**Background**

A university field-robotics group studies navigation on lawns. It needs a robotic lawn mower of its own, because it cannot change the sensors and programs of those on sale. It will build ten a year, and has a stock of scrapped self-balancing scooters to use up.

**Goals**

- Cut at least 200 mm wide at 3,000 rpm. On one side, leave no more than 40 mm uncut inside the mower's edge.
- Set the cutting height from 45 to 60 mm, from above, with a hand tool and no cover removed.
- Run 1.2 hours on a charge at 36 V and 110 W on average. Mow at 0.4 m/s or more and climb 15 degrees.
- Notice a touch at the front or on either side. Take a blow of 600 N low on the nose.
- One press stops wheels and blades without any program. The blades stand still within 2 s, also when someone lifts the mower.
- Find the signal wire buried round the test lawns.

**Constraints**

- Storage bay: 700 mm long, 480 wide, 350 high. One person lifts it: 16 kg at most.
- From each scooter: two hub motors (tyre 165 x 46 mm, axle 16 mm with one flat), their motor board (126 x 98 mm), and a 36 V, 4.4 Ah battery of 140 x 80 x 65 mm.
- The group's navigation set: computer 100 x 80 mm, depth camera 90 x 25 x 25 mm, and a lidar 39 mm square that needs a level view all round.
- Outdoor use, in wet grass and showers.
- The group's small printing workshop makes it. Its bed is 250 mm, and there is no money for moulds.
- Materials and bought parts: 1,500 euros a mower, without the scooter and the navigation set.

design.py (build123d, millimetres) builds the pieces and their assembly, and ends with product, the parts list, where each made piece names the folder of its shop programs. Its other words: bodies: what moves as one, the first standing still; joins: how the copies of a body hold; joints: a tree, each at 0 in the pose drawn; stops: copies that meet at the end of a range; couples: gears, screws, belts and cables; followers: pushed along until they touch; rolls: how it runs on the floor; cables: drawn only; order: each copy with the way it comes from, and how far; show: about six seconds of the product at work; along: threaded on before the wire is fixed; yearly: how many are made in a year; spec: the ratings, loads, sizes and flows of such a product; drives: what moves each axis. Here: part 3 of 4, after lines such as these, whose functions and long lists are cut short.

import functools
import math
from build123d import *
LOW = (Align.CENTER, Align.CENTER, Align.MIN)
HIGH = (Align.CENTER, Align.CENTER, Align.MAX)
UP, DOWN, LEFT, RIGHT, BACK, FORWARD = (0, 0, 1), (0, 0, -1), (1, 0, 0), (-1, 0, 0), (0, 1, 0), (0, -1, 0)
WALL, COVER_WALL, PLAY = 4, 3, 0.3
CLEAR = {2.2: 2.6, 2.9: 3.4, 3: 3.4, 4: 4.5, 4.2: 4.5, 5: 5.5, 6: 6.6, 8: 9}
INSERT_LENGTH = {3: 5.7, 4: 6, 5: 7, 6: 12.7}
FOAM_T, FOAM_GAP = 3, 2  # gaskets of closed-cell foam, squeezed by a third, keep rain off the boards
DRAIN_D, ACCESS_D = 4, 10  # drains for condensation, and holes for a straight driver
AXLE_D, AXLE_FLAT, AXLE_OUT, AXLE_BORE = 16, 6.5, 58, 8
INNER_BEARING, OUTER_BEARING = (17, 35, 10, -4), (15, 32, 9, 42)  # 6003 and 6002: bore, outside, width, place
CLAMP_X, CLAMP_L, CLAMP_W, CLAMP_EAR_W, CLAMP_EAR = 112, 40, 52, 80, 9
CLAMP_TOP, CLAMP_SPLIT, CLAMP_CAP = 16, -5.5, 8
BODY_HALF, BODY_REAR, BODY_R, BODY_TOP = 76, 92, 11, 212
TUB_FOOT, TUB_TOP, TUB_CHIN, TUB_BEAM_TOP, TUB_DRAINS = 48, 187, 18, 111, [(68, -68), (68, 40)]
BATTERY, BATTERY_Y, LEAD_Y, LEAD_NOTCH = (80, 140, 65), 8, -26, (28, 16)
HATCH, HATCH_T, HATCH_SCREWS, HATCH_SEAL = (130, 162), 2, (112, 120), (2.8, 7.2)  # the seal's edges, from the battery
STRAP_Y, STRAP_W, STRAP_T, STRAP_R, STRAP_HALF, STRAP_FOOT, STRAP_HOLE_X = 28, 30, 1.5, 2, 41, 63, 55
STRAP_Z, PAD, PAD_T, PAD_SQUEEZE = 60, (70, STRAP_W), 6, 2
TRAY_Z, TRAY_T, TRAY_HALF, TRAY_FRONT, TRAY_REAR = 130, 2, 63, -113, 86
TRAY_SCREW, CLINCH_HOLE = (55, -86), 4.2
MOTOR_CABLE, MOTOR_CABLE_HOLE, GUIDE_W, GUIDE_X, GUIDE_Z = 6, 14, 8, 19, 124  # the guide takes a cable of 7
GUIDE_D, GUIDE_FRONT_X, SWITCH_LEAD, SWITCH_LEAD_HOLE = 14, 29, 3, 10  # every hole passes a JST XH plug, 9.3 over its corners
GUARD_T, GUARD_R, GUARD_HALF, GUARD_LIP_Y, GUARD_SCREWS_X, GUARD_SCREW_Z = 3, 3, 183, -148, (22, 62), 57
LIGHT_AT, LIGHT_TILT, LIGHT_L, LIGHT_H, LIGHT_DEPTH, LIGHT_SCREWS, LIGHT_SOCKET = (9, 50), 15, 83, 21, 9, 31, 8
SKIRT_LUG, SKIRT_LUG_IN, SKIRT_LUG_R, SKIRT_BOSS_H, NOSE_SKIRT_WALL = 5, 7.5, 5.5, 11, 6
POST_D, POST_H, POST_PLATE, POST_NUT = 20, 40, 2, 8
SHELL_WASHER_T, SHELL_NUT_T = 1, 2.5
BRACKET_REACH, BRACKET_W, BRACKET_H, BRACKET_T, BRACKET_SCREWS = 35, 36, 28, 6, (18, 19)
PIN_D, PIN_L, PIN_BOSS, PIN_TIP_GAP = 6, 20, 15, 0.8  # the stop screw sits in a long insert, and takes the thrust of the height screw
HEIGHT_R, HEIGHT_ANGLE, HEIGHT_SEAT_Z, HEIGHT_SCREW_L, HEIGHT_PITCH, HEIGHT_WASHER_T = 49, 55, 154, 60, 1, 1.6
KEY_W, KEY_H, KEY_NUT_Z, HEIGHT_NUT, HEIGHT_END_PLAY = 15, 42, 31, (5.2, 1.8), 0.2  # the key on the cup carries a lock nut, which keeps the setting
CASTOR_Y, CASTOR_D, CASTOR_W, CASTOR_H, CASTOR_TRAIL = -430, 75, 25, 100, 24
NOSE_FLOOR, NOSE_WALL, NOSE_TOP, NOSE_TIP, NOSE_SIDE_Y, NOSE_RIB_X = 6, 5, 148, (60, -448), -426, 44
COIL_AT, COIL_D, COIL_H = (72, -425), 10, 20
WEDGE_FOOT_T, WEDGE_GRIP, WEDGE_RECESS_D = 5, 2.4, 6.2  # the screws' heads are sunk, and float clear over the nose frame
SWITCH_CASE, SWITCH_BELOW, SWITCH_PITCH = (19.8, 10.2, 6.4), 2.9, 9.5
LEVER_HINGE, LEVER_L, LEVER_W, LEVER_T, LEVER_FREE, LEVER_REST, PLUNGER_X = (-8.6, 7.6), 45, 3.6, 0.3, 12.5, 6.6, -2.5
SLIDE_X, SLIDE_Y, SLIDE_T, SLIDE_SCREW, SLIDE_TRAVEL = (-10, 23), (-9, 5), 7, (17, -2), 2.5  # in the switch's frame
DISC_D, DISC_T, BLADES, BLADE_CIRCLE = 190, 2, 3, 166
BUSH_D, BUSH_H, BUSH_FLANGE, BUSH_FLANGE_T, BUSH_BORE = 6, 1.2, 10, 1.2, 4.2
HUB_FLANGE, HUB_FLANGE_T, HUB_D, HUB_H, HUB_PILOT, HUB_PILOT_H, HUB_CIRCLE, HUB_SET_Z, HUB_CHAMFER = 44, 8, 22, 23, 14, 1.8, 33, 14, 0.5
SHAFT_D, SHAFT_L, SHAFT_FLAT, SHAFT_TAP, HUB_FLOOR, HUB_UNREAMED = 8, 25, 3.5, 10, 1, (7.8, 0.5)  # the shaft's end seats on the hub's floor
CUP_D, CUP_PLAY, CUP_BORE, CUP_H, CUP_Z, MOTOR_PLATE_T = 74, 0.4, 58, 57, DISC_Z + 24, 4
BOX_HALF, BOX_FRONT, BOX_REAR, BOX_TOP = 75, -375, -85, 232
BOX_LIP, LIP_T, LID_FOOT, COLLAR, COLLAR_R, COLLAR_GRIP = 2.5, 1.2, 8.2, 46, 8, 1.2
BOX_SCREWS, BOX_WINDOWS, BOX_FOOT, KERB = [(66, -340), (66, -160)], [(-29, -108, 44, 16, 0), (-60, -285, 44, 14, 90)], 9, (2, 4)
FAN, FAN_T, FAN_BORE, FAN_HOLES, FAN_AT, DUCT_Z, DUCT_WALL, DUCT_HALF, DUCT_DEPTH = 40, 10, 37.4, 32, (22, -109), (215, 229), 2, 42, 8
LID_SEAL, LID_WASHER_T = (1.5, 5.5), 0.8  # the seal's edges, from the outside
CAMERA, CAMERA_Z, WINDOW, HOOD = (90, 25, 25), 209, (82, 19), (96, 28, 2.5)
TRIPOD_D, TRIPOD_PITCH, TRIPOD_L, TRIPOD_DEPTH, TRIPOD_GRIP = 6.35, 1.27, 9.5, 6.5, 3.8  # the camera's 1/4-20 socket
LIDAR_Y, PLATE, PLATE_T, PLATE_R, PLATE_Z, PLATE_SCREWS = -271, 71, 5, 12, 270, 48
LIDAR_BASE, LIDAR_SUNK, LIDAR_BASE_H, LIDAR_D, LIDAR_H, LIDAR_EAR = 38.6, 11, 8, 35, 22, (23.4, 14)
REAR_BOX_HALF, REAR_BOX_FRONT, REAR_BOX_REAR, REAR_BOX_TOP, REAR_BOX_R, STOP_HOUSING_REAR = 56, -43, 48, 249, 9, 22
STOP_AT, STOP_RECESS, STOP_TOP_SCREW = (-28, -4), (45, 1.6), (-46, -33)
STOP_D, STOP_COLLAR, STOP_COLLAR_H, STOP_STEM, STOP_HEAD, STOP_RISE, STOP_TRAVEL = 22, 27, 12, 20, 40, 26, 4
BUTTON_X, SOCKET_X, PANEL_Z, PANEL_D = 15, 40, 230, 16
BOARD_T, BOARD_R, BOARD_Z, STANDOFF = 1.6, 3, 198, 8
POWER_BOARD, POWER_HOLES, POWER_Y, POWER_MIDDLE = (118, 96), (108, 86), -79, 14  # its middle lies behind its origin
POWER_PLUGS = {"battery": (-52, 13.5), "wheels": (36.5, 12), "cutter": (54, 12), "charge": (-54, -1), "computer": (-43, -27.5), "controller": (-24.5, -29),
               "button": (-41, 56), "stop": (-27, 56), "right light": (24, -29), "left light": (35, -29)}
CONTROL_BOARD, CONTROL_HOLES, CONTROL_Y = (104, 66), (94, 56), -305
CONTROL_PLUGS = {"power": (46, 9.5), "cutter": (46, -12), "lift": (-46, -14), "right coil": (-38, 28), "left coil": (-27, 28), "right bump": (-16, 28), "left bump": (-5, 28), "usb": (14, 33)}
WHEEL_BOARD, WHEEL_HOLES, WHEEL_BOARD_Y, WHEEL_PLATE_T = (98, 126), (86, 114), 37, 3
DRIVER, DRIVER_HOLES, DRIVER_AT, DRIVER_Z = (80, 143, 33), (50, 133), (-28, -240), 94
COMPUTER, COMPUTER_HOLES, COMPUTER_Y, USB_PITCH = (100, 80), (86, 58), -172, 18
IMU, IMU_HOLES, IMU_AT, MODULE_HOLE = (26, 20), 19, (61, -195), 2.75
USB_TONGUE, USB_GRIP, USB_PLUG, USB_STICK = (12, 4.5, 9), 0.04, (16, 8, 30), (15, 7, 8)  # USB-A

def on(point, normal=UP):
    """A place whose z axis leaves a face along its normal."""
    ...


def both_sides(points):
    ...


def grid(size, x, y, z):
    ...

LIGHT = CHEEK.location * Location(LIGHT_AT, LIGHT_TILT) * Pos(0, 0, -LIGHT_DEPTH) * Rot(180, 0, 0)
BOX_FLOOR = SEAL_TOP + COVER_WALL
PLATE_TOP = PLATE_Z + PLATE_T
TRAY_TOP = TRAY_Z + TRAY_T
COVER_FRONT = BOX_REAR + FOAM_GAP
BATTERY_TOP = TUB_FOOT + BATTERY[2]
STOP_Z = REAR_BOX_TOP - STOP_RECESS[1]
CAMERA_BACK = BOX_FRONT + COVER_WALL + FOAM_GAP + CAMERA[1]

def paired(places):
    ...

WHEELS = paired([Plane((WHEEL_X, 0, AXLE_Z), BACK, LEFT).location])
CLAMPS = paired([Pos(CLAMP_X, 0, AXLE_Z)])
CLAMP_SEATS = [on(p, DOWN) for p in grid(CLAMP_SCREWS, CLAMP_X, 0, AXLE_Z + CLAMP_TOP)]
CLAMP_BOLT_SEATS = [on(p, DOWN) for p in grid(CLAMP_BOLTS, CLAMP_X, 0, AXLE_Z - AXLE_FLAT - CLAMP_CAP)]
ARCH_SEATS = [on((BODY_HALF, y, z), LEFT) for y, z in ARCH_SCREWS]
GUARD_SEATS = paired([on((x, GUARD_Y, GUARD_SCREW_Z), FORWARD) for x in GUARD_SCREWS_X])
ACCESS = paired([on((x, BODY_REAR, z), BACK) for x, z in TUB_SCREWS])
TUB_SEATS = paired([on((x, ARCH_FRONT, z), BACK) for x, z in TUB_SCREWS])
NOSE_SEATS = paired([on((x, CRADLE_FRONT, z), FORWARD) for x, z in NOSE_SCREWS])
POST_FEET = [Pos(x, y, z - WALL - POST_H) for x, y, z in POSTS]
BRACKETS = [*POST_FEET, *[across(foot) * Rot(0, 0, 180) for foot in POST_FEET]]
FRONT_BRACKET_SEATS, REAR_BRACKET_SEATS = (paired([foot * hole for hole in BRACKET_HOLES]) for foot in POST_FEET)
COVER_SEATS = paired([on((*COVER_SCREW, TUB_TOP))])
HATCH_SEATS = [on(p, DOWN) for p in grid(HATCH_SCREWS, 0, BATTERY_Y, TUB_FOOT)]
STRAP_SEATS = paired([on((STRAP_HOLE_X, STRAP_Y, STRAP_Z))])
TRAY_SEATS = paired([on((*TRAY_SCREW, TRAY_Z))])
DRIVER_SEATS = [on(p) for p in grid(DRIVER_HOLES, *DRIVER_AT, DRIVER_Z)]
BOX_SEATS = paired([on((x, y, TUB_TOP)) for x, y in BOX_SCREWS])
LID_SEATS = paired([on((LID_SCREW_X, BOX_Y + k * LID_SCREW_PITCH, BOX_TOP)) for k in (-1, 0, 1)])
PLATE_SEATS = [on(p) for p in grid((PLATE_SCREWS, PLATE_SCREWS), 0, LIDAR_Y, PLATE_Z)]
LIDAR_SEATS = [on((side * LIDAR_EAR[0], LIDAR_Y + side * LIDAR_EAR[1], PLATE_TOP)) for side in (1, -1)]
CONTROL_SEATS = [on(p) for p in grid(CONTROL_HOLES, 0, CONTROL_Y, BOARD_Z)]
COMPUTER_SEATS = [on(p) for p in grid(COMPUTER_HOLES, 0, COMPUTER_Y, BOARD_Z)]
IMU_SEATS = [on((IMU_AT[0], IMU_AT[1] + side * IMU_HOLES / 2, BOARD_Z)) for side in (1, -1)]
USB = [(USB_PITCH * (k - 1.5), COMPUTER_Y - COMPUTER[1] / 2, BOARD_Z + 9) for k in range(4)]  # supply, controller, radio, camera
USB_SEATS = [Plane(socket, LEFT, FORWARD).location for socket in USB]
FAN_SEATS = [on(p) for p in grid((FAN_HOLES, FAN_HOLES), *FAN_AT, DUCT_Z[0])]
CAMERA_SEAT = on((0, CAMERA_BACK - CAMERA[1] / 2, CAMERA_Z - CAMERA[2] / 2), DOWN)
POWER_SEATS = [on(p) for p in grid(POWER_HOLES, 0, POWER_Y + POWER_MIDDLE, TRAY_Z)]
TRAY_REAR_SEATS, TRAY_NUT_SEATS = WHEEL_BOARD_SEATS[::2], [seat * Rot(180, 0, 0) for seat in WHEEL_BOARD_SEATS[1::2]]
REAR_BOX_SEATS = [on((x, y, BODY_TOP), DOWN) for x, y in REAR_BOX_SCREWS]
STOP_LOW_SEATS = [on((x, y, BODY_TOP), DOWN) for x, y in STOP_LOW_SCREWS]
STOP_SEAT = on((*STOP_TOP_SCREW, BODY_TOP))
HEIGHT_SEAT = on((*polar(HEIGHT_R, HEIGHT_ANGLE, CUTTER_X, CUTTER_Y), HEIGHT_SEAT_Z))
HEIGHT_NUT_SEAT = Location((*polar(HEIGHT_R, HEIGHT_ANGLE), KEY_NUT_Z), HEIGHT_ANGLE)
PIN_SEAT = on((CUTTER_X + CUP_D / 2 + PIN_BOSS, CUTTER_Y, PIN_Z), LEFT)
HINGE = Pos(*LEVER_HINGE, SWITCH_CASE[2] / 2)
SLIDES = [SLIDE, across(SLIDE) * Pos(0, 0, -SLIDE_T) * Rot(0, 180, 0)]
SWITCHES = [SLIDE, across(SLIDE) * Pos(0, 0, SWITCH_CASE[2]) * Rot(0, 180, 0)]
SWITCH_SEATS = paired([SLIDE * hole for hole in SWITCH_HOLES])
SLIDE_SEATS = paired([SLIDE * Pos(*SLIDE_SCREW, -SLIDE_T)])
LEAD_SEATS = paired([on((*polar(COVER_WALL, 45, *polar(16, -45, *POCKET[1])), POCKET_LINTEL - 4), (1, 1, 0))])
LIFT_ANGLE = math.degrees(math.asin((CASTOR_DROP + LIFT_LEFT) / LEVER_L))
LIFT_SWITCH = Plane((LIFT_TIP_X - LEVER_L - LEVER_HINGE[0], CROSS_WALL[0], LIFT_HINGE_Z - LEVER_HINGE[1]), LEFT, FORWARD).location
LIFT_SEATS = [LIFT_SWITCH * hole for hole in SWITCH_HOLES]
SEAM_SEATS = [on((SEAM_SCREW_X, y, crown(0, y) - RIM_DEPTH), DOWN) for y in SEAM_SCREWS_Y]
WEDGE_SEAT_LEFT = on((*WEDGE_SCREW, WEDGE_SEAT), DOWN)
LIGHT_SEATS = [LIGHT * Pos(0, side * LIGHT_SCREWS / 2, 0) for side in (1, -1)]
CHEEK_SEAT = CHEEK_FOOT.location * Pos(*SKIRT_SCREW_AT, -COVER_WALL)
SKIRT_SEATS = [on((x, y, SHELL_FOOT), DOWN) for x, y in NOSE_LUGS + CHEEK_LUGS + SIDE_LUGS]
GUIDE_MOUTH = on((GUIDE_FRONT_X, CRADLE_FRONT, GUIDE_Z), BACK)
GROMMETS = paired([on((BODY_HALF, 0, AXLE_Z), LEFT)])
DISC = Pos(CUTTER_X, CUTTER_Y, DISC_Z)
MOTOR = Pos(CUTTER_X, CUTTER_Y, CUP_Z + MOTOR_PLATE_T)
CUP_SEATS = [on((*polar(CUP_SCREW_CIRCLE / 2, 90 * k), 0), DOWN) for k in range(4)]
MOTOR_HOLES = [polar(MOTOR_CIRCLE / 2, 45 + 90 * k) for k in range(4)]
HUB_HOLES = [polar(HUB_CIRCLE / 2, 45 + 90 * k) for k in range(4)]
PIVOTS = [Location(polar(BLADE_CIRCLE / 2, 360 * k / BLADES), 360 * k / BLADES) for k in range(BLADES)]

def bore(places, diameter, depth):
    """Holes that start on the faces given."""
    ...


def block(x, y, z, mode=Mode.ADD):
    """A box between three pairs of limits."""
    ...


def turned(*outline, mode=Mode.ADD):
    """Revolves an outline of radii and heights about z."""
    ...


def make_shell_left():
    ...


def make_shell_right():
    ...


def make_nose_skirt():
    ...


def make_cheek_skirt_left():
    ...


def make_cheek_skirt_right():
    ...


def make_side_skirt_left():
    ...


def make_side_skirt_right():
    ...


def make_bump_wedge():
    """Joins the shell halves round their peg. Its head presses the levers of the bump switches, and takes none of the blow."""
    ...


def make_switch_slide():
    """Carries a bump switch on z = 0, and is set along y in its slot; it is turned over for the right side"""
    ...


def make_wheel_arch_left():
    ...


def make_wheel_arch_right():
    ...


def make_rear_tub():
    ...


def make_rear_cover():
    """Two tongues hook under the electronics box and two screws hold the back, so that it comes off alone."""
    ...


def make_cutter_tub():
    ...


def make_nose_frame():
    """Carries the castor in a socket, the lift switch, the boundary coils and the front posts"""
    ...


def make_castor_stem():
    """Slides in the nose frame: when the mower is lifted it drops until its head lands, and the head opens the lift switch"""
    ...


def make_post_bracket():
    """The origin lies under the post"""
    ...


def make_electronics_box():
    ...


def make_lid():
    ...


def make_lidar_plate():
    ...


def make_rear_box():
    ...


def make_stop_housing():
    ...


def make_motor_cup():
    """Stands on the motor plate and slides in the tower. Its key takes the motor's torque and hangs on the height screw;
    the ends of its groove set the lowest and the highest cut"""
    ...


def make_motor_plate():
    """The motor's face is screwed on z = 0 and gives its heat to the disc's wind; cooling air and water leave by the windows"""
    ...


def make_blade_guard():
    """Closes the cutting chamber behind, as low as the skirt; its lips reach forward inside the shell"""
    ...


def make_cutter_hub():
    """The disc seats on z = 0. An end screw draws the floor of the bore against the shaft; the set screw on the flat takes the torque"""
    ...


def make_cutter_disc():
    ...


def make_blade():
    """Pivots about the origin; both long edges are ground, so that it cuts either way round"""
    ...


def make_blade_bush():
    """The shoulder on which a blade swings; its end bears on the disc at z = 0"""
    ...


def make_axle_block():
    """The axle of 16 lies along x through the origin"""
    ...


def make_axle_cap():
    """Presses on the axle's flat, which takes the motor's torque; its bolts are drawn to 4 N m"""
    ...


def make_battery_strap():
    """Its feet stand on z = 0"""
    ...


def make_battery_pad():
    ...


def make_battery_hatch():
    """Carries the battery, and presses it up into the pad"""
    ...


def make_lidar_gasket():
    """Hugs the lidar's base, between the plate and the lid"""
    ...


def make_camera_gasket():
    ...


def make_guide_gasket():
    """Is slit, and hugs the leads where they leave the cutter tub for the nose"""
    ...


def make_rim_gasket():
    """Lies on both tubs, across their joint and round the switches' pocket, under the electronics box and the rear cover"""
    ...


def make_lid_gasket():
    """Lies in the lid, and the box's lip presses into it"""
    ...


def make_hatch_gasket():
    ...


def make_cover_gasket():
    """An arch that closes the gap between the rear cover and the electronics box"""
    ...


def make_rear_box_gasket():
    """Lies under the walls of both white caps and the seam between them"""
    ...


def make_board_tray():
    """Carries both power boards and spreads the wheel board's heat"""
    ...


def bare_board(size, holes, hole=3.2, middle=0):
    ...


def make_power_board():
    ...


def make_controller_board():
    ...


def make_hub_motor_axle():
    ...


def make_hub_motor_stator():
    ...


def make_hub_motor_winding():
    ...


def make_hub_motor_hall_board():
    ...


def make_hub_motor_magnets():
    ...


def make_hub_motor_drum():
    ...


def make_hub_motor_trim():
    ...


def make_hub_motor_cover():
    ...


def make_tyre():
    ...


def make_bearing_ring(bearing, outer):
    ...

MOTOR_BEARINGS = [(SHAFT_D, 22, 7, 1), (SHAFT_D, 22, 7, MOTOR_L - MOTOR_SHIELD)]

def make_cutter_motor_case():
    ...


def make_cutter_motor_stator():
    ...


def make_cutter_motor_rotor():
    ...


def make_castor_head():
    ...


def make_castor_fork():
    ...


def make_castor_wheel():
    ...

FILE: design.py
# ---------------------------------------------------------------- Bought: posts, switches, sensors and modules


def make_post_plate():
    with BuildPart() as plate:
        turned((2.5, 0), (POST_D / 2 - 0.3, 0), (POST_D / 2 - 0.3, POST_PLATE), (4.7, POST_PLATE), (4.7, POST_NUT + 1), (0, POST_NUT + 1), (0, POST_NUT), (2.5, POST_NUT))
    return plate.part


def make_post_rubber():
    with BuildPart() as rubber:
        with Locations((0, 0, POST_H / 2)):
            Cylinder(POST_D / 2, POST_H - 2 * POST_PLATE)
        bore([on((0, 0, 0), DOWN), on((0, 0, POST_H))], 9.4, POST_NUT + 1)
    return rubber.part


def make_microswitch():
    length, height, thickness = SWITCH_CASE
    top = height - SWITCH_BELOW
    with BuildPart() as case:
        block((-length / 2, length / 2), (-SWITCH_BELOW, top), (0, thickness))
        chamfer(case.edges().filter_by(Axis.Z), 0.4)
        with GridLocations(SWITCH_PITCH, 0, 2, 1):
            Hole(2.35 / 2)
        with Locations((PLUNGER_X, top - 1.4, thickness / 2)):
            Box(3.2, 2.8, 2.1, mode=Mode.SUBTRACT)
        with Locations((*LEVER_HINGE, thickness / 2)):
            Cylinder(0.65, LEVER_W + 0.2, mode=Mode.SUBTRACT)
        with Locations(*[(x, -SWITCH_BELOW - 3.2, thickness / 2) for x in (-8, 0.8, 8)]):
            Box(0.5, 6.4, 3.2)
    return case.part


def make_switch_lever():
    """Turns about z, and lies along x when it is flat on its case."""
    with BuildPart() as lever:
        Cylinder(0.6, LEVER_W)
        Box(LEVER_L, LEVER_T, LEVER_W, align=(Align.MIN, Align.CENTER, Align.CENTER))
        with Locations(on((PLUNGER_X - LEVER_HINGE[0], 0, 0), FORWARD)):
            Cylinder(1, 2.4, align=LOW)
    return lever.part


def make_stop_button():
    with BuildPart() as body:
        turned((0, -30), (STOP_D / 2 - 2, -30), (STOP_D / 2 - 2, -18), (STOP_D / 2, -18), (STOP_D / 2, 0), (STOP_COLLAR / 2 + 1, 0), (STOP_COLLAR / 2 + 1, 3), (STOP_COLLAR / 2, 4),
               (STOP_COLLAR / 2, STOP_COLLAR_H), (STOP_STEM / 2 + 0.1, STOP_COLLAR_H), (STOP_STEM / 2 + 0.1, 1), (0, 1))
        with Locations((4, 0, -30), (-4, 0, -30)):
            Box(0.5, 2.8, 6, align=HIGH)
    return body.part


def make_stop_head():
    rim = STOP_COLLAR_H + STOP_TRAVEL
    with BuildPart() as head:
        with BuildSketch(Plane.XZ):
            with BuildLine():
                Polyline((0, STOP_RISE), (0, 1 + STOP_TRAVEL), (STOP_STEM / 2, 1 + STOP_TRAVEL), (STOP_STEM / 2, rim), (STOP_HEAD / 2 - 1, rim), (STOP_HEAD / 2, rim + 3))
                Spline((STOP_HEAD / 2, rim + 3), (STOP_HEAD / 2 - 6, STOP_RISE - 2), (0, STOP_RISE), tangents=[(0, 1), (-1, 0)])
            make_face()
        revolve(axis=Axis.Z)
    return head.part


def make_panel_fitting(flange, depth):
    """The power button or the charge socket: a flange on the panel, and a barrel of M16 with solder tags"""
    with BuildPart() as fitting:
        Cylinder(PANEL_D / 2 + 1.5, flange, align=LOW)
        chamfer(fitting.edges().group_by(Axis.Z)[-1], 0.8)
        bore([on((0, 0, flange))], 12, flange - 1.5)
        Cylinder(PANEL_D / 2, depth, align=HIGH)
        with Locations(*[(x, 0, -depth) for x in (-4, 0, 4)]):
            Box(0.5, 2.8, 6, align=HIGH)
    return fitting.part


def make_lidar_base():
    """Its ears bear on z = 0."""
    with BuildPart() as base:
        with BuildSketch(Plane.XY.offset(-LIDAR_SUNK)):
            RectangleRounded(LIDAR_BASE, LIDAR_BASE, 4)
        extrude(amount=LIDAR_SUNK + LIDAR_BASE_H)
        chamfer(base.edges().group_by(Axis.Z)[-1], 1.5)
        with BuildSketch():
            for side in (1, -1):
                with Locations((side * (LIDAR_EAR[0] - 3), side * LIDAR_EAR[1])):
                    SlotCenterToCenter(6, 6)
        extrude(amount=2)
        bore([on((side * LIDAR_EAR[0], side * LIDAR_EAR[1], 2)) for side in (1, -1)], CLEAR[2.2], 2)
        bore([on((0, 0, LIDAR_BASE_H))], 8.1, 10)
    return base.part


def make_lidar_window():
    with BuildPart() as window:
        with Locations((0, 0, LIDAR_BASE_H)):
            Cylinder(LIDAR_D / 2, LIDAR_H - LIDAR_BASE_H, align=LOW)
        fillet(window.edges().group_by(Axis.Z)[-1], 1)
        bore([on((0, 0, LIDAR_BASE_H), DOWN)], LIDAR_D - 3, LIDAR_H - LIDAR_BASE_H - 1.2)
    return window.part


def make_lidar_rotor():
    with BuildPart() as rotor:
        turned((0, LIDAR_BASE_H - 10), (4, LIDAR_BASE_H - 10), (4, LIDAR_BASE_H + 0.5), (14, LIDAR_BASE_H + 0.5), (14, LIDAR_H - 2), (0, LIDAR_H - 2))
        bore([on((side * 5, -14, LIDAR_BASE_H + 7), FORWARD) for side in (1, -1)], 7, 5)
    return rotor.part


def make_depth_camera():
    """Its back lies on y = 0."""
    with BuildPart() as camera:
        with BuildSketch(Plane.XZ):
            SlotOverall(CAMERA[0], CAMERA[2])
        extrude(amount=CAMERA[1])
        add(make_camera_window(), mode=Mode.SUBTRACT)
        bore([on((0, -CAMERA[1] / 2, -CAMERA[2] / 2), DOWN)], TRIPOD_D, TRIPOD_DEPTH)
    return camera.part


def make_camera_window():
    with BuildPart() as window:
        with BuildSketch(Plane.XZ.offset(CAMERA[1] - 1)):
            SlotOverall(CAMERA[0] - 4, CAMERA[2] - 4)
        extrude(amount=1)
    return window.part


def make_headlight():
    """The board seats on z = 0; the lens points to -z."""
    with BuildPart() as light:
        with BuildSketch():
            RectangleRounded(LIGHT_L - 1, LIGHT_H - 1, 3.5)
        extrude(amount=0.3 - LIGHT_DEPTH)
        with BuildSketch():
            RectangleRounded(LIGHT_L - 10, LIGHT_H - 1, 2)
            SlotCenterToCenter(LIGHT_SCREWS, 8, rotation=90)
            with GridLocations(0, LIGHT_SCREWS, 1, 2):
                Circle(CLEAR[2.9] / 2, mode=Mode.SUBTRACT)
        extrude(amount=BOARD_T)
        Box(7.5, 5.8, LIGHT_SOCKET, align=LOW)
    return light.part


def make_boundary_coil():
    with BuildPart() as coil:
        turned((0, 0), (COIL_D / 2, 0), (COIL_D / 2, COIL_H - 5), (COIL_D / 2 - 0.6, COIL_H - 5), (COIL_D / 2 - 0.6, COIL_H - 2), (COIL_D / 2, COIL_H - 2), (COIL_D / 2, COIL_H), (0, COIL_H))
    return coil.part


def make_battery():
    with BuildPart() as pack:
        Box(*BATTERY, align=LOW)
        fillet(pack.edges(), 5)
    return pack.part


def make_wheel_board():
    """The scooter's main board on its heat plate, with twelve transistors, four capacitors and its plugs"""
    width, length = WHEEL_BOARD
    with BuildPart() as board:
        with BuildSketch():
            RectangleRounded(width, length, 5)
        extrude(amount=WHEEL_PLATE_T)
        with Locations((0, 0, WHEEL_PLATE_T)):
            with GridLocations(width - 22, 14, 2, 6):
                Box(16, 10, 4.5, align=LOW)
        with Locations((0, 0, 7.5)):
            Box(width - 24, length - 4, BOARD_T, align=LOW)
            with GridLocations(46, 76, 2, 2):
                Cylinder(6.5, 22, align=LOW)
            Box(10, 10, 3, align=LOW)
            with GridLocations(44, 0, 2, 1):
                Box(8, 22, 10, align=LOW)
            with Locations((0, 10 - length / 2)):
                Box(30, 8, 12, align=LOW)
        bore([on(p) for p in grid(WHEEL_HOLES, 0, 0, WHEEL_PLATE_T)], CLEAR[3], WHEEL_PLATE_T)
    return board.part


def make_cutter_driver():
    width, length, height = DRIVER
    with BuildPart() as driver:
        Box(width, length, 4, align=LOW)
        Box(width, length - 24, height, align=LOW)
        with Locations((-12, 0, height)):
            with GridLocations(8, 0, 6, 1):
                Box(5, length, 14, align=HIGH, mode=Mode.SUBTRACT)
        block((width / 2 - 12, width / 2), (-length, length), (height - 12, height), Mode.SUBTRACT)
        with Locations((width / 2 - 6, 0, height - 12)):
            with GridLocations(0, 7.5, 1, 13):  # terminals
                Cylinder(2, 3, align=LOW)
        bore([on(p) for p in grid(DRIVER_HOLES, 0, 0, 4)], CLEAR[4], 4)
    return driver.part


def make_computer():
    width, length = COMPUTER
    with BuildPart() as computer:
        add(bare_board(COMPUTER, COMPUTER_HOLES, MODULE_HOLE))
        with Locations((0, 10, BOARD_T)):
            Box(70, 45, 7, align=LOW)
            Box(60, 40, 26, align=LOW)
            with Locations((0, 0, 26)):
                with GridLocations(5, 0, 11, 1):
                    Box(3, 40, 15, align=HIGH, mode=Mode.SUBTRACT)
        with Locations((0, 9 - length / 2, BOARD_T)):
            with GridLocations(USB_PITCH, 0, 4, 1):  # supply and USB sockets
                Box(14, 18, 14, align=LOW)
        with Locations(*[Plane((x, -length / 2, z - BOARD_Z), LEFT, FORWARD) for x, _, z in USB[1:]]):
            Box(USB_TONGUE[0], USB_TONGUE[1] - USB_GRIP, USB_TONGUE[2], align=HIGH, mode=Mode.SUBTRACT)
    return computer.part


def make_usb_plug(body):
    """A lead's plug or the radio stick; the socket's face lies on z = 0"""
    with BuildPart() as plug:
        Box(*body, align=LOW)
        fillet(plug.edges().filter_by(Axis.Z), 2)
        Box(*USB_TONGUE, align=HIGH)
    return plug.part


def make_fan():
    """Hangs from z = 0 and blows toward -z"""
    with BuildPart() as fan:
        with BuildSketch():
            RectangleRounded(FAN, FAN, 3)
            Circle(FAN_BORE / 2, mode=Mode.SUBTRACT)
            with GridLocations(FAN_HOLES, FAN_HOLES, 2, 2):
                Circle(3.5 / 2, mode=Mode.SUBTRACT)
            Circle(21 / 2)
        extrude(amount=-FAN_T)
        with PolarLocations(14.5, 3):  # struts
            with Locations((0, 0, -FAN_T)):
                Box(10, 2, 2, align=LOW)
        with PolarLocations(13.8, 7):  # blades
            with Locations(Location((0, 0, -4), (40, 0, 0))):
                Box(8, 7, 0.8)
    return fan.part


def make_inertial_unit():
    with BuildPart() as unit:
        Box(*IMU, BOARD_T, align=LOW)
        Box(5, 4, BOARD_T + 1, align=LOW)
        with Locations((0, 3 - IMU[1] / 2)):
            Box(10, 4, BOARD_T + 6, align=LOW)
        with GridLocations(IMU_HOLES, 0, 2, 1):
            Hole(MODULE_HOLE / 2)
    return unit.part


# ---------------------------------------------------------------- Bought: fasteners

KEY = {3: 2.5, 4: 3, 5: 4, 6: 5}
SPANNER = {4: 7, 5: 8, 6: 10, 8: 13, PANEL_D: 18, STOP_D: 25}
CAP_HEAD = {3: 5.5, 4: 7, 5: 8.5, 6: 10}


def hex_socket(z, across_flats, depth):
    with BuildSketch(Plane.XY.offset(z)) as socket:
        RegularPolygon(across_flats / 2, 6, major_radius=False)
    extrude(socket.sketch, -depth, mode=Mode.SUBTRACT)


@functools.cache
def make_cap_screw(d, length):
    with BuildPart() as screw:
        turned((0, -length), (0.4 * d, -length), (d / 2, 0.1 * d - length), (d / 2, 0), (CAP_HEAD[d] / 2, 0), (CAP_HEAD[d] / 2, 0.9 * d), (CAP_HEAD[d] / 2 - 0.1 * d, d), (0, d))
        hex_socket(d, KEY[d], 0.55 * d)
    return screw.part


@functools.cache
def make_button_screw(d, length):
    radius, height = 0.95 * d, 0.55 * d
    with BuildPart() as screw:
        with BuildSketch(Plane.XZ):
            with BuildLine():
                Polyline((0.45 * radius, height), (0, height), (0, -length), (0.4 * d, -length), (d / 2, 0.1 * d - length), (d / 2, 0), (radius, 0), (radius, 0.15 * height))
                RadiusArc((0.45 * radius, height), (radius, 0.15 * height), 1.1 * radius)
            make_face()
        revolve(axis=Axis.Z)
        hex_socket(height, 0.63 * d, 0.6 * height)
    return screw.part


def make_countersunk_screw(d, length):
    with BuildPart() as screw:
        turned((0, -length), (0.4 * d, -length), (d / 2, 0.1 * d - length), (d / 2, -0.62 * d), (1.12 * d, 0), (0, 0))
        hex_socket(0, 2, 1.3)
    return screw.part


@functools.cache
def make_pan_screw(d, length, point=0.1, head=0.74):
    radius, height = 0.95 * d, head * d
    with BuildPart() as screw:
        turned((0, -length), (d / 2 - min(point, 0.4) * d, -length), (d / 2, point * d - length), (d / 2, 0), (radius, 0), (radius, height), (0, height))
        fillet(screw.edges().group_by(Axis.Z)[-1], 0.55 * height)
        with Locations(Pos(0, 0, height), Location((0, 0, height), 90)):
            Box(d, 0.22 * d, 0.5 * height, align=HIGH, mode=Mode.SUBTRACT)
    return screw.part


def make_tapping_screw(d, length):
    return make_pan_screw(d, length, point=0.8, head=0.83)


def make_set_screw(d, length):
    with BuildPart() as screw:
        turned((0, -length), (0.38 * d, -length), (d / 2, 0.12 * d - length), (d / 2, 0), (0, 0))
        hex_socket(0, d / 2, d / 2)
    return screw.part


def make_hex_bolt(d, length):
    with BuildPart() as bolt:
        with BuildSketch():
            RegularPolygon(SPANNER[d] / 2, 6, major_radius=False)
        extrude(amount=0.66 * d)
        Cylinder(d / 2, length, align=HIGH)
    return bolt.part


def make_nut(d, height, collar=0):
    with BuildPart() as nut:
        with BuildSketch():
            RegularPolygon(SPANNER[d] / 2, 6, major_radius=False)
        extrude(amount=height)
        Cylinder(0.46 * SPANNER[d], height + collar, align=LOW)
        Hole(d / 2)
    return nut.part


def make_ring(inside, outside, height, align=LOW):
    """A washer, a heat-set insert or a standoff."""
    with BuildPart() as ring:
        Cylinder(outside / 2, height, align=align)
        Cylinder(inside / 2, height, align=align, mode=Mode.SUBTRACT)
    return ring.part


def make_grommet(hole_d, wall, cable_d):
    """The wall that it sits in lies under z = 0; without a cable it is blind"""
    hole, lip = hole_d / 2, hole_d / 2 + 2
    with BuildPart() as grommet:
        turned((cable_d / 2, 2), (lip - 1, 2), (lip, 0), (hole, 0), (hole, -wall), (hole + 0.7, -wall), (hole - 0.5, -wall - 1.5), (cable_d / 2, -wall - 1.5))
    return grommet.part


def make_clinch_nut():
    with BuildPart() as nut:
        turned((1.5, -0.9), (CLINCH_HOLE / 2, -0.9), (CLINCH_HOLE / 2, 0), (3.15, 0), (3.15, 1.5), (1.5, 1.5))
    return nut.part


def screws(screw, seats, grip=0):
    """Copies of a screw whose heads bear on a wall over the seats."""
    return [seat * Pos(0, 0, grip) * screw for seat in seats]


CASTOR = Pos(0, CASTOR_Y, CASTOR_H)
STOP = Pos(*STOP_AT, STOP_Z)
LIDAR = Pos(0, LIDAR_Y, PLATE_TOP)
CAMERA_AT = Pos(0, CAMERA_BACK, CAMERA_Z)
POST_BASES = paired(POST_FEET)
PANEL = [on((x, REAR_BOX_REAR, PANEL_Z), BACK) for x in (BUTTON_X, SOCKET_X)]
POWER_Z = TRAY_Z + STANDOFF
WHEEL_DRIVER = Location((0, WHEEL_BOARD_Y, TRAY_TOP), 90)
INERTIAL = Location((*IMU_AT, BOARD_Z), -90)
FLIP = Rot(180, 0, 0)

if __name__ == "__main__":
    here = Location()
    insert = {d: make_ring(d, d + 1, length, HIGH) for d, length in INSERT_LENGTH.items()}
    axle, stator, winding, hall_board = make_hub_motor_axle(), make_hub_motor_stator(), make_hub_motor_winding(), make_hub_motor_hall_board()
    magnets, drum, trim, hub_cover, tyre = make_hub_motor_magnets(), make_hub_motor_drum(), make_hub_motor_trim(), make_hub_motor_cover(), make_tyre()
    rings = {(bearing, outer): make_bearing_ring(bearing, outer) for bearing in (INNER_BEARING, OUTER_BEARING, MOTOR_BEARINGS[0]) for outer in (False, True)}
    axle_block, axle_cap, axle_bolt = make_axle_block(), make_axle_cap(), make_hex_bolt(8, 25)
    bracket, post_plate, post_rubber = make_post_bracket(), make_post_plate(), make_post_rubber()
    blade, bush, blade_nut = make_blade(), make_blade_bush(), make_nut(4, 3.2, 1.8)
    switch, lever, switch_slide, light, coil = make_microswitch(), make_switch_lever(), make_switch_slide(), make_headlight(), make_boundary_coil()
    motor_rings = [MOTOR * Pos(0, 0, bearing[3] - MOTOR_BEARINGS[0][3]) for bearing in MOTOR_BEARINGS]
    assembly = Compound(children=[
        here * make_rear_tub(),  # Rear tub-1
        here * make_wheel_arch_left(),  # Left wheel arch-1
        here * make_wheel_arch_right(),  # Right wheel arch-1
        here * make_cutter_tub(),  # Cutter tub-1
        here * make_nose_frame(),  # Nose frame-1
        GUIDE_MOUTH * Pos(0, 0, -FOAM_GAP) * make_guide_gasket(),  # Guide gasket-1
        here * make_rear_cover(),  # Rear cover-1
        *screws(insert[5], paired(ARCH_SEATS)),  # Arch insert
        *screws(make_cap_screw(5, 12), paired(ARCH_SEATS), WALL),  # Arch screw
        *screws(insert[5], TUB_SEATS),  # Tub insert
        *screws(make_cap_screw(5, 16), TUB_SEATS[::2], 2 * WALL),  # Lower tub screw
        *screws(make_cap_screw(5, 12), TUB_SEATS[1::2], WALL),  # Upper tub screw
        *screws(insert[5], NOSE_SEATS),  # Nose insert
        *screws(make_cap_screw(5, 12), NOSE_SEATS, NOSE_WALL),  # Nose screw
        *screws(insert[4], COVER_SEATS),  # Cover insert
        *screws(make_cap_screw(4, 12), COVER_SEATS, FOAM_GAP + WALL),  # Cover screw
        Plane((0, COVER_FRONT, TUB_TOP + FOAM_T), LEFT, FORWARD).location * make_cover_gasket(),  # Cover gasket-1
        Pos(0, 0, TUB_TOP) * make_rim_gasket(),  # Rim gasket-1
        *screws(make_grommet(MOTOR_CABLE_HOLE, WALL, MOTOR_CABLE), GROMMETS),  # Grommet
        *screws(make_grommet(ACCESS_D, WALL, 0), ACCESS),  # Access plug
        here * make_blade_guard(),  # Blade guard-1
        *screws(insert[4], GUARD_SEATS),  # Guard insert
        *screws(make_button_screw(4, 8), GUARD_SEATS, GUARD_T),  # Guard screw
        *[wheel * axle for wheel in WHEELS],  # Hub motor axle
        *[wheel * stator for wheel in WHEELS],  # Hub motor stator
        *[wheel * winding for wheel in WHEELS],  # Hub motor winding
        *[wheel * hall_board for wheel in WHEELS],  # Hub motor Hall encoder
        *[wheel * magnets for wheel in WHEELS],  # Hub motor rotor magnets
        *[wheel * drum for wheel in WHEELS],  # Hub motor drum
        *[wheel * trim for wheel in WHEELS],  # Hub motor trim
        *[wheel * hub_cover for wheel in WHEELS],  # Hub motor cover
        *[wheel * tyre for wheel in WHEELS],  # Tyre
        *[wheel * rings[INNER_BEARING, False] for wheel in WHEELS],  # Cover bearing inner ring
        *[wheel * rings[INNER_BEARING, True] for wheel in WHEELS],  # Cover bearing outer ring
        *[wheel * rings[OUTER_BEARING, False] for wheel in WHEELS],  # Drum bearing inner ring
        *[wheel * rings[OUTER_BEARING, True] for wheel in WHEELS],  # Drum bearing outer ring
        *[clamp * axle_block for clamp in CLAMPS],  # Axle block
        *[clamp * Pos(0, 0, -AXLE_FLAT - CLAMP_CAP) * axle_cap for clamp in CLAMPS],  # Axle cap
        *screws(axle_bolt, paired(CLAMP_BOLT_SEATS)),  # Axle bolt with thread lock
        *screws(insert[5], paired(CLAMP_SEATS)),  # Block insert
        *screws(make_cap_screw(5, 16), paired(CLAMP_SEATS), CLAMP_EAR),  # Block screw
        CASTOR * make_castor_stem(),  # Castor stem-1
        CASTOR * make_castor_head(),  # Castor head-1
        CASTOR * make_castor_fork(),  # Castor fork-1
        CASTOR * make_castor_wheel(),  # Castor wheel-1
        LIFT_SWITCH * switch,  # Lift switch-1
        LIFT_SWITCH * HINGE * Rot(0, 0, LIFT_ANGLE) * lever,  # Lift switch lever-1
        *screws(make_tapping_screw(2.2, 13), LIFT_SEATS, SWITCH_CASE[2]),  # Lift switch screw
        *[Pos(*p) * coil for p in both_sides([(*COIL_AT, CASTOR_H + NOSE_FLOOR)])],  # Boundary coil
        MOTOR * make_motor_cup(),  # Motor cup-1
        MOTOR * make_motor_plate(),  # Motor plate-1
        *screws(insert[3], [MOTOR * seat for seat in CUP_SEATS]),  # Cup insert
        *screws(make_cap_screw(3, 10), [MOTOR * seat for seat in CUP_SEATS], MOTOR_PLATE_T),  # Cup screw
        MOTOR * make_cutter_motor_case(),  # Cutter motor case-1
        MOTOR * make_cutter_motor_stator(),  # Cutter motor stator-1
        MOTOR * make_cutter_motor_rotor(),  # Cutter motor rotor-1
        *[place * rings[MOTOR_BEARINGS[0], False] for place in motor_rings],  # Cutter bearing inner ring
        *[place * rings[MOTOR_BEARINGS[0], True] for place in motor_rings],  # Cutter bearing outer ring
        *screws(make_cap_screw(4, 10), [MOTOR * Pos(*p) * FLIP for p in MOTOR_HOLES], MOTOR_PLATE_T),  # Motor screw with nylon patch
        PIN_SEAT * insert[PIN_D],  # Height stop insert-1
        PIN_SEAT * make_cap_screw(PIN_D, PIN_L),  # Height stop screw-1
        HEIGHT_SEAT * make_ring(6.4, 12, HEIGHT_WASHER_T),  # Height washer-1
        HEIGHT_SEAT * Pos(0, 0, HEIGHT_WASHER_T) * make_cap_screw(6, HEIGHT_SCREW_L),  # Height screw-1
        HEIGHT_SEAT * FLIP * Pos(0, 0, WALL + HEIGHT_END_PLAY) * make_nut(6, *HEIGHT_NUT),  # Height screw collar nut-1
        MOTOR * HEIGHT_NUT_SEAT * make_nut(6, *HEIGHT_NUT),  # Height nut-1
        DISC * Pos(0, 0, DISC_T) * make_cutter_hub(),  # Cutter hub-1
        DISC * on((SHAFT_FLAT + 8, 0, DISC_T + HUB_SET_Z), LEFT) * make_set_screw(4, 8),  # Hub set screw with thread lock-1
        DISC * Pos(0, 0, DISC_T - HUB_PILOT_H) * FLIP * make_button_screw(4, 10),  # Hub end screw with thread lock-1
        DISC * make_cutter_disc(),  # Cutter disc-1
        *screws(make_button_screw(4, 10), [DISC * Pos(*p) * FLIP for p in HUB_HOLES]),  # Disc screw with thread lock
        *[DISC * pivot * bush for pivot in PIVOTS],  # Blade bush
        *[DISC * pivot * Pos(0, 0, -BUSH_H) * blade for pivot in PIVOTS],  # Blade
        *screws(make_button_screw(4, 12), [DISC * pivot * FLIP for pivot in PIVOTS], BUSH_H + BUSH_FLANGE_T),  # Blade screw
        *screws(blade_nut, [DISC * pivot for pivot in PIVOTS], DISC_T),  # Blade nut
        Pos(*DRIVER_AT, DRIVER_Z) * make_cutter_driver(),  # Cutter driver-1
        *screws(insert[4], DRIVER_SEATS),  # Driver insert

        *screws(make_cap_screw(4, 10), DRIVER_SEATS, 4),  # Driver screw
        Pos(0, BATTERY_Y, TUB_FOOT) * make_battery(),  # Battery-1
        Pos(0, BATTERY_Y, TUB_FOOT - HATCH_T) * make_battery_hatch(),  # Battery hatch-1
        Pos(0, 0, TUB_FOOT + FOAM_GAP - FOAM_T) * make_hatch_gasket(),  # Hatch gasket-1
        *screws(insert[4], HATCH_SEATS),  # Hatch insert
        *screws(make_button_screw(4, 8), HATCH_SEATS, HATCH_T),  # Hatch screw
        Pos(0, STRAP_Y, BATTERY_TOP - PAD_SQUEEZE) * make_battery_pad(),  # Battery pad-1
        Pos(0, STRAP_Y, STRAP_Z) * make_battery_strap(),  # Battery strap-1
        *screws(insert[4], STRAP_SEATS),  # Strap insert
        *screws(make_cap_screw(4, 8), STRAP_SEATS, STRAP_T),  # Strap screw
        here * make_board_tray(),  # Board tray-1
        *screws(insert[4], TRAY_SEATS),  # Tray insert
        *screws(make_cap_screw(4, 8), TRAY_SEATS, TRAY_T),  # Tray screw
        *screws(insert[3], TRAY_REAR_SEATS),  # Rear tray insert
        *screws(make_cap_screw(3, 10), TRAY_REAR_SEATS, TRAY_T + WHEEL_PLATE_T),  # Rear tray screw
        *screws(make_ring(3, CLINCH_HOLE, STANDOFF), POWER_SEATS),  # Tray standoff
        *screws(make_clinch_nut(), TRAY_NUT_SEATS),  # Tray nut
        Pos(0, POWER_Y, POWER_Z) * make_power_board(),  # Power board-1
        *screws(make_cap_screw(3, 8), POWER_SEATS, STANDOFF + BOARD_T),  # Power board screw
        WHEEL_DRIVER * make_wheel_board(),  # Wheel driver board-1
        *screws(make_cap_screw(3, 8), [seat * FLIP for seat in TRAY_NUT_SEATS], TRAY_T + WHEEL_PLATE_T),  # Wheel board screw
        Pos(0, 0, BODY_TOP) * make_rear_box_gasket(),  # Rear box gasket-1
        here * make_rear_box(),  # Rear box-1
        here * make_stop_housing(),  # Stop housing-1
        *screws(make_tapping_screw(2.9, 13), REAR_BOX_SEATS + STOP_LOW_SEATS, WALL),  # Rear box screw
        STOP_SEAT * insert[3],  # Stop housing insert-1
        STOP_SEAT * Pos(0, 0, WALL + FOAM_GAP) * make_cap_screw(3, 12),  # Stop housing screw-1
        STOP * make_stop_button(),  # Emergency stop body-1
        STOP * make_stop_head(),  # Emergency stop head-1
        STOP * FLIP * Pos(0, 0, WALL) * make_nut(STOP_D, 3),  # Emergency stop nut-1
        PANEL[0] * make_panel_fitting(2, 26),  # Power button-1
        PANEL[1] * make_panel_fitting(6, 12),  # Charge socket-1
        *screws(make_nut(PANEL_D, 3), [place * FLIP for place in PANEL], COVER_WALL),  # Panel nut
        here * make_electronics_box(),  # Electronics box-1
        *screws(insert[4], BOX_SEATS),  # Box insert
        *screws(make_cap_screw(4, 12), BOX_SEATS, BOX_FLOOR - TUB_TOP),  # Box screw
        Pos(*FAN_AT, DUCT_Z[0]) * make_fan(),  # Fan-1
        *screws(make_tapping_screw(4.2, 19), FAN_SEATS, DUCT_Z[1] - DUCT_Z[0]),  # Fan screw
        CAMERA_AT * make_depth_camera(),  # Depth camera-1
        CAMERA_AT * make_camera_window(),  # Camera window-1
        Plane((0, BOX_FRONT + COVER_WALL, CAMERA_Z), LEFT, BACK).location * make_camera_gasket(),  # Camera gasket-1
        CAMERA_SEAT * Pos(0, 0, TRIPOD_GRIP) * make_button_screw(TRIPOD_D, TRIPOD_L),  # Camera screw-1
        Pos(0, CONTROL_Y, BOARD_Z) * make_controller_board(),  # Controller board-1
        Pos(0, COMPUTER_Y, BOARD_Z) * make_computer(),  # Computer-1
        *screws(make_usb_plug(USB_PLUG), USB_SEATS[1::2]),  # USB plug
        USB_SEATS[2] * make_usb_plug(USB_STICK),  # Radio stick-1
        INERTIAL * make_inertial_unit(),  # Inertial unit-1
        *screws(make_tapping_screw(2.9, 8), CONTROL_SEATS, BOARD_T),  # Board screw
        *screws(make_tapping_screw(2.2, 6.5), COMPUTER_SEATS + IMU_SEATS, BOARD_T),  # Module screw
        here * make_lid(),  # Lid-1
        *screws(insert[3], LID_SEATS),  # Lid insert
        Pos(0, 0, BOX_TOP + BOX_LIP + FOAM_GAP - FOAM_T) * make_lid_gasket(),  # Lid gasket-1
        *screws(make_ring(3.1, 6, LID_WASHER_T), LID_SEATS, WALL),  # Lid sealing washer
        *screws(make_cap_screw(3, 10), LID_SEATS, WALL + LID_WASHER_T),  # Lid screw
        Pos(0, LIDAR_Y, PLATE_Z - FOAM_GAP) * make_lidar_gasket(),  # Lidar gasket-1
        here * make_lidar_plate(),  # Lidar plate-1
        *screws(insert[3], PLATE_SEATS),  # Plate insert
        *screws(make_cap_screw(3, 8), PLATE_SEATS, PLATE_T - 3),  # Plate screw
        LIDAR * make_lidar_base(),  # Lidar base-1
        LIDAR * make_lidar_window(),  # Lidar window-1
        LIDAR * make_lidar_rotor(),  # Lidar rotor-1
        *screws(make_tapping_screw(2.2, 6.5), LIDAR_SEATS, 2),  # Lidar screw
        *[place * switch for place in SWITCHES],  # Bump switch
        *[place * HINGE * Rot(0, 0, LEVER_REST) * lever for place in SWITCHES],  # Bump switch lever
        *[place * switch_slide for place in SLIDES],  # Switch slide
        *screws(insert[3], SLIDE_SEATS),  # Slide insert
        *screws(make_ring(3.2, 7, 0.5), SLIDE_SEATS, SLIDE_T),  # Slide washer
        *screws(make_cap_screw(3, 12), SLIDE_SEATS, SLIDE_T + 0.5),  # Slide screw
        *screws(make_grommet(SWITCH_LEAD_HOLE, COVER_WALL, SWITCH_LEAD), LEAD_SEATS),  # Switch grommet
        *screws(make_tapping_screw(2.2, 13), SWITCH_SEATS, SWITCH_CASE[2]),  # Switch screw
        *[place * bracket for place in BRACKETS],  # Post bracket
        *screws(insert[5], FRONT_BRACKET_SEATS + REAR_BRACKET_SEATS),  # Bracket insert
        *screws(make_cap_screw(5, 12), FRONT_BRACKET_SEATS + REAR_BRACKET_SEATS, NOSE_WALL),  # Bracket screw
        *[base * post_plate for base in POST_BASES],  # Post foot
        *[base * post_rubber for base in POST_BASES],  # Post rubber
        *[base * Pos(0, 0, POST_H) * FLIP * post_plate for base in POST_BASES],  # Post head
        *screws(make_cap_screw(5, 12), [base * FLIP for base in POST_BASES], BRACKET_T),  # Post screw
        here * make_shell_left(),  # Left shell-1
        here * make_shell_right(),  # Right shell-1
        *screws(insert[3], SEAM_SEATS),  # Seam insert
        *screws(make_cap_screw(3, 10), SEAM_SEATS, WALL),  # Seam screw
        here * make_bump_wedge(),  # Bump wedge-1
        *screws(make_tapping_screw(2.9, 9.5), paired([WEDGE_SEAT_LEFT]), WEDGE_GRIP),  # Wedge screw
        *[place * light for place in paired([LIGHT])],  # Headlight
        *screws(make_tapping_screw(2.9, 8), paired(LIGHT_SEATS), BOARD_T),  # Light screw
        here * make_nose_skirt(),  # Nose skirt-1
        here * make_cheek_skirt_left(),  # Left cheek skirt-1
        here * make_cheek_skirt_right(),  # Right cheek skirt-1
        here * make_side_skirt_left(),  # Left side skirt-1
        here * make_side_skirt_right(),  # Right side skirt-1
        *screws(make_tapping_screw(2.9, 13), paired(SKIRT_SEATS), SKIRT_LUG),  # Skirt screw
        *screws(insert[3], paired([CHEEK_SEAT])),  # Cheek insert
        *screws(make_countersunk_screw(3, 10), paired([CHEEK_SEAT]), COVER_WALL),  # Cheek screw
        *screws(make_ring(5.3, 10, SHELL_WASHER_T), POST_BASES, POST_H + WALL),  # Shell washer
        *screws(make_nut(5, SHELL_NUT_T), POST_BASES, POST_H + WALL + SHELL_WASHER_T),  # Shell nut
        *screws(make_pan_screw(5, 14), POST_BASES, POST_H + WALL + SHELL_WASHER_T + SHELL_NUT_T),  # Shell screw
    ])

BLACK, WHITE, RED = "#23232b plastic", "#e8ecf4 plastic", "#a51d26 plastic"
HUB_MOTOR = "hoverboard hub motor, 6.5 inch, brushless, 36 V 350 W, with Hall encoder and solid tyre"
CUTTER_MOTOR = "brushless motor 57 x 56, 36 V 90 W, 3000 rpm, with Hall encoder"
CASTOR_UNIT = "apparatus swivel castor with a stud M10 x 25, grey rubber wheel 75 x 25, offset 24, 60 kg"
POST_UNIT = "rubber buffer mount 20 x 40 M5, 40 Shore A, two tapped holes"
SWITCH_UNIT = "sealed snap-action limit switch 20 x 10, IP67, hinged lever 45 long, 3 A, solder tags"
STOP_UNIT = "metal emergency stop button 22 mm, IP65 with panel seal, 40 mm head, twist release, 1 NC, 5 A"
LIDAR_UNIT = "time-of-flight lidar LD06, 5 V 0.9 W, with motor and encoder"
CAMERA_UNIT = "stereo depth camera D435, USB 5 V 2 W"


def made(folder, material, finish, **more):
    return {"folder": folder, "material": material, "finish": finish, **more}


def bought(name, material, finish, grams, **more):
    return {"bought": name, "material": material, "finish": finish, "grams": grams, **more}


def standard(name, *pieces):
    return {piece: {"bought": name} for piece in pieces}


def stainless(name, *pieces):
    return {piece: {"bought": name, "material": "stainless steel 304", "finish": "stainless steel"} for piece in pieces}


def thread(d, pitch, start, end, male=False):
    return {"male": male, "d": d, "pitch": pitch, "from": list(start), "to": list(end)}


def copies(piece, first, last=None):
    """Piece-1 to Piece-first, or Piece-first to Piece-last."""
    return [f"{piece}-{k}" for k in (range(first, last + 1) if last else range(1, first + 1))]


def each(number, *pieces):
    return [f"{piece}-{number}" for piece in pieces]


def spot(place, *local):
    return [round(v, 3) for v in (place * Pos(*local or (0, 0, 0))).position]


def way(place, sign=1):
    return [round(sign * v, 4) for v in Plane(place).z_dir]


def put(names, direction=UP, travel=30, **more):
    return {"put": [names] if isinstance(names, str) else names, "from": list(direction), "travel": travel, **more}


def group(name, first, *steps):
    return {"group": name, "steps": [{"put": [first] if isinstance(first, str) else first}, *steps]}


def hinge(name, base, moves, at, axis, **more):
    return {"name": name, "type": "hinge", "on": base, "moves": moves, "at": list(at), "axis": list(axis), **more}


def slide(name, base, moves, at, axis, travel, **more):
    return {"name": name, "type": "slide", "on": base, "moves": moves, "at": list(at), "axis": list(axis), "range": travel, **more}


STATOR_PARTS = ["Hub motor axle", "Hub motor stator", "Hub motor winding", "Hub motor Hall encoder", "Cover bearing inner ring", "Drum bearing inner ring"]
ROTOR_PARTS = ["Hub motor rotor magnets", "Hub motor drum", "Hub motor trim", "Hub motor cover", "Tyre", "Cover bearing outer ring", "Drum bearing outer ring"]
CUTTER_FIXED = [*each(1, "Cutter motor case", "Cutter motor stator"), *copies("Cutter bearing outer ring", 2)]
CUTTER_TURNING = ["Cutter motor rotor-1", *copies("Cutter bearing inner ring", 2)]
SKIRTS = each(1, "Nose skirt", "Left cheek skirt", "Right cheek skirt", "Left side skirt", "Right side skirt")
INSERTS = {  # piece: the inserts that are set in it
    "Rear tub-1": [*copies("Cover insert", 2), *copies("Strap insert", 2), *copies("Tray insert", 2), *copies("Rear tray insert", 2), *copies("Hatch insert", 4),
                   *copies("Arch insert", 8), *copies("Guard insert", 4)],
    "Left wheel arch-1": copies("Block insert", 4),
    "Right wheel arch-1": copies("Block insert", 5, 8),
    "Cutter tub-1": [*copies("Tub insert", 4), *copies("Nose insert", 4), *copies("Driver insert", 4), *copies("Box insert", 4), *copies("Bracket insert", 5, 8),
                     *copies("Slide insert", 2), "Height stop insert-1"],
    "Nose frame-1": copies("Bracket insert", 4),
    "Motor cup-1": copies("Cup insert", 4),
    "Rear cover-1": ["Stop housing insert-1"],
    "Electronics box-1": copies("Lid insert", 6),
    "Lid-1": copies("Plate insert", 4),
    "Left shell-1": ["Cheek insert-1"],
    "Right shell-1": copies("Seam insert", 2) + ["Cheek insert-2"],
    "Board tray-1": copies("Tray standoff", 4) + copies("Tray nut", 2),
}


def arch_steps(k, side, outward):
    four = (4 * k - 3, 4 * k)
    return [
        put(copies("Arch insert", *four), outward, 10),
        group(f"{side} arch", f"{side.title()} wheel arch-1", put(copies("Block insert", *four), DOWN, 60), put(f"Axle block-{k}", DOWN, 60), put(copies("Block screw", *four), DOWN, 50)),
        put(f"@{side} arch", outward, 40), put(copies("Arch screw", *four), outward, 130),
        put(each(k, *STATOR_PARTS, *ROTOR_PARTS), DOWN, 120), put(f"Axle cap-{k}", DOWN), put(copies("Axle bolt with thread lock", *four), DOWN, 40)]


def switch_steps(k):
    return [
        put(f"Switch grommet-{k}", way(LEAD_SEATS[k - 1]), 8),
        group(f"switch {k}", f"Switch slide-{k}", put(each(k, "Bump switch", "Bump switch lever")), put(copies("Switch screw", 2 * k - 1, 2 * k))),
        put(f"@switch {k}", UP, 60), put(f"Slide washer-{k}", UP, 60), put(f"Slide screw-{k}", UP, 60)]


def post_steps(k, first, outward):
    return [
        group(f"post {k}", f"Post bracket-{k}", put(each(k, "Post foot", "Post rubber", "Post head")), put(f"Post screw-{k}", DOWN)),
        put(f"@post {k}", outward), put(copies("Bracket screw", first, first + 1), outward, 50)]


def light_steps(k):
    place = paired([LIGHT])[k - 1]
    return [put(f"Headlight-{k}", way(place), 20), put(copies("Light screw", 2 * k - 1, 2 * k), way(place), 15)]


def cable(d, colour, *corners):
    """A cable along corners (x, y, z, and the body if it isn't the chassis), with bends of three and a half diameters."""
    points, bodies = [Vector(*corner[:3]) for corner in corners], [(*corner[3:], "chassis")[0] for corner in corners]
    legs = [b - a for a, b in zip(points, points[1:])]
    cuts = [0, *(3.5 * d * math.tan(math.radians(a.get_angle(b)) / 2) for a, b in zip(legs, legs[1:])), 0]
    marks = []
    for k, leg in enumerate(legs):
        along, share = leg.normalized(), min(1, leg.length / (cuts[k] + cuts[k + 1] or 1))
        start, end = points[k] + along * cuts[k] * share, points[k + 1] - along * cuts[k + 1] * share
        ends = [(bodies[k], start), (bodies[k + 1], end)]
        if (end - start).length < 2:
            ends = ends[-1:] if k == len(legs) - 1 else ends[:1]
        marks += [[body, [round(v, 1) for v in point], [round(v, 3) for v in along]] for body, point in ends]
    return {"d": d, "finish": f"{colour} rubber", "through": marks}


def two_cores(*corners):
    """The red and the black core of a loose lead, side by side."""
    return [cable(1.4, colour, *[(x + shift / 2, y - shift, z + shift, *body) for x, y, z, *body in corners]) for colour, shift in (("red", 0.6), ("black", -0.6))]


def rise(foot, z):
    """The straight run from a socket up to a height."""
    return [foot, (*foot[:2], z)]


def drop(foot, z):
    return rise(foot, z)[::-1]


# The electrics
#   Pack, 36 V (42 V full), 4.4 Ah: battery lead 2 x 2.5 mm2, XT60, to the power board and its fuse of 20 A.
#   Motor rail, 36 V 20 A, behind two relays of 30 A in series, with precharge: wheel board (XT60, 2 x 2.5 mm2) and cutter driver (XT30, 2 x 1.5 mm2).
#     Each hub motor, 15 A peak: three phases of 1.5 mm2 and five Hall wires, through its axle to the wheel board, which also brakes it.
#     Cutter motor, 7 A peak: three phases and five Hall wires from the cutter driver, which also brakes it.
#     When the relays drop, a resistor of 2.2 ohms lies across the rail. All three motors then brake into it through their drivers' diodes,
#     with no supply at all: the disc runs down in 1.5 s, and on a slope of 15 degrees the mower rolls at 1 m/s at most. It has no holding brake.
#   12 V 1 A, from the power board: both headlights, through the cable guide, and both relay coils through the stop button,
#     which so cuts all three motors; the controller then holds the relays off until it is told to start again.
#   5.1 V 5 A, from the power board: the computer, 4 A at most with all that it feeds (JST VH, 2 x 1 mm2, to its barrel jack), and the controller, 0.1 A.
#     The computer feeds the fan, and feeds and reads camera, controller and radio stick by USB,
#     the inertial unit by I2C, and the lidar and the wheel board by the two serial lines of its header. The wheel board's own switch pins are bridged.
#   Start, stop and home come by Wi-Fi or from a Bluetooth gamepad. The controller sounds its buzzer before the blades start.
#   The controller reads both bump switches, the lift switch and both boundary coils, and gives the cutter driver speed, run and brake.
#     Run and brake release return through the lift switch: when the castor drops, the driver brakes the disc, whatever the programs do.
#   Charger, 42 V 2 A: charge socket to the power board, through a fuse of 3 A and a diode. The power button starts the 12 V converter, and that rail starts the other.
# A lead of several cores is drawn as one sheath, without its plugs on the boards
POWER = {name: (x, POWER_Y + y, POWER_Z + BOARD_T) for name, (x, y) in POWER_PLUGS.items()}
CONTROL = {name: (x, CONTROL_Y + y, BOARD_Z + BOARD_T) for name, (x, y) in CONTROL_PLUGS.items()}
TERMINALS = [(DRIVER_AT[0] + DRIVER[0] / 2 - 6, DRIVER_AT[1] + 7.5 * k, DRIVER_Z + DRIVER[2] - 9) for k in (6, 2, -4)]
PLUG_ENDS = [spot(seat, 0, 0, USB_PLUG[2]) for seat in USB_SEATS]
SLOT_X, SLOT_Y = BOX_WINDOWS[1][:2]
SLOT_ORDER = ["lift", "right coil", "left coil", "right bump", "left bump", "cutter"]  # from the front, as they rise through the box's floor


def header(x, z):
    """Down to the computer's pin header."""
    return drop((x, COMPUTER_Y + COMPUTER[1] / 2 - 3.5, BOARD_Z + BOARD_T), z)


def sensor_lead(plug, z):
    """From under the box's floor, up through its slot, to a socket of the controller."""
    k = SLOT_ORDER.index(plug)
    y, top = SLOT_Y + 6 * (k - 2.5), 218 + 4 * k
    return [(SLOT_X, y, z), (SLOT_X, y, top), *drop(CONTROL[plug], top)]


def guide(x, z):
    """From the nose through the gasket to the first fork, so far off the guide's middle."""
    return [(GUIDE_FRONT_X + x, -398, GUIDE_Z + z), (GUIDE_FRONT_X + x, -360, GUIDE_Z + z), (GUIDE_X + x, -332, GUIDE_Z + z)]
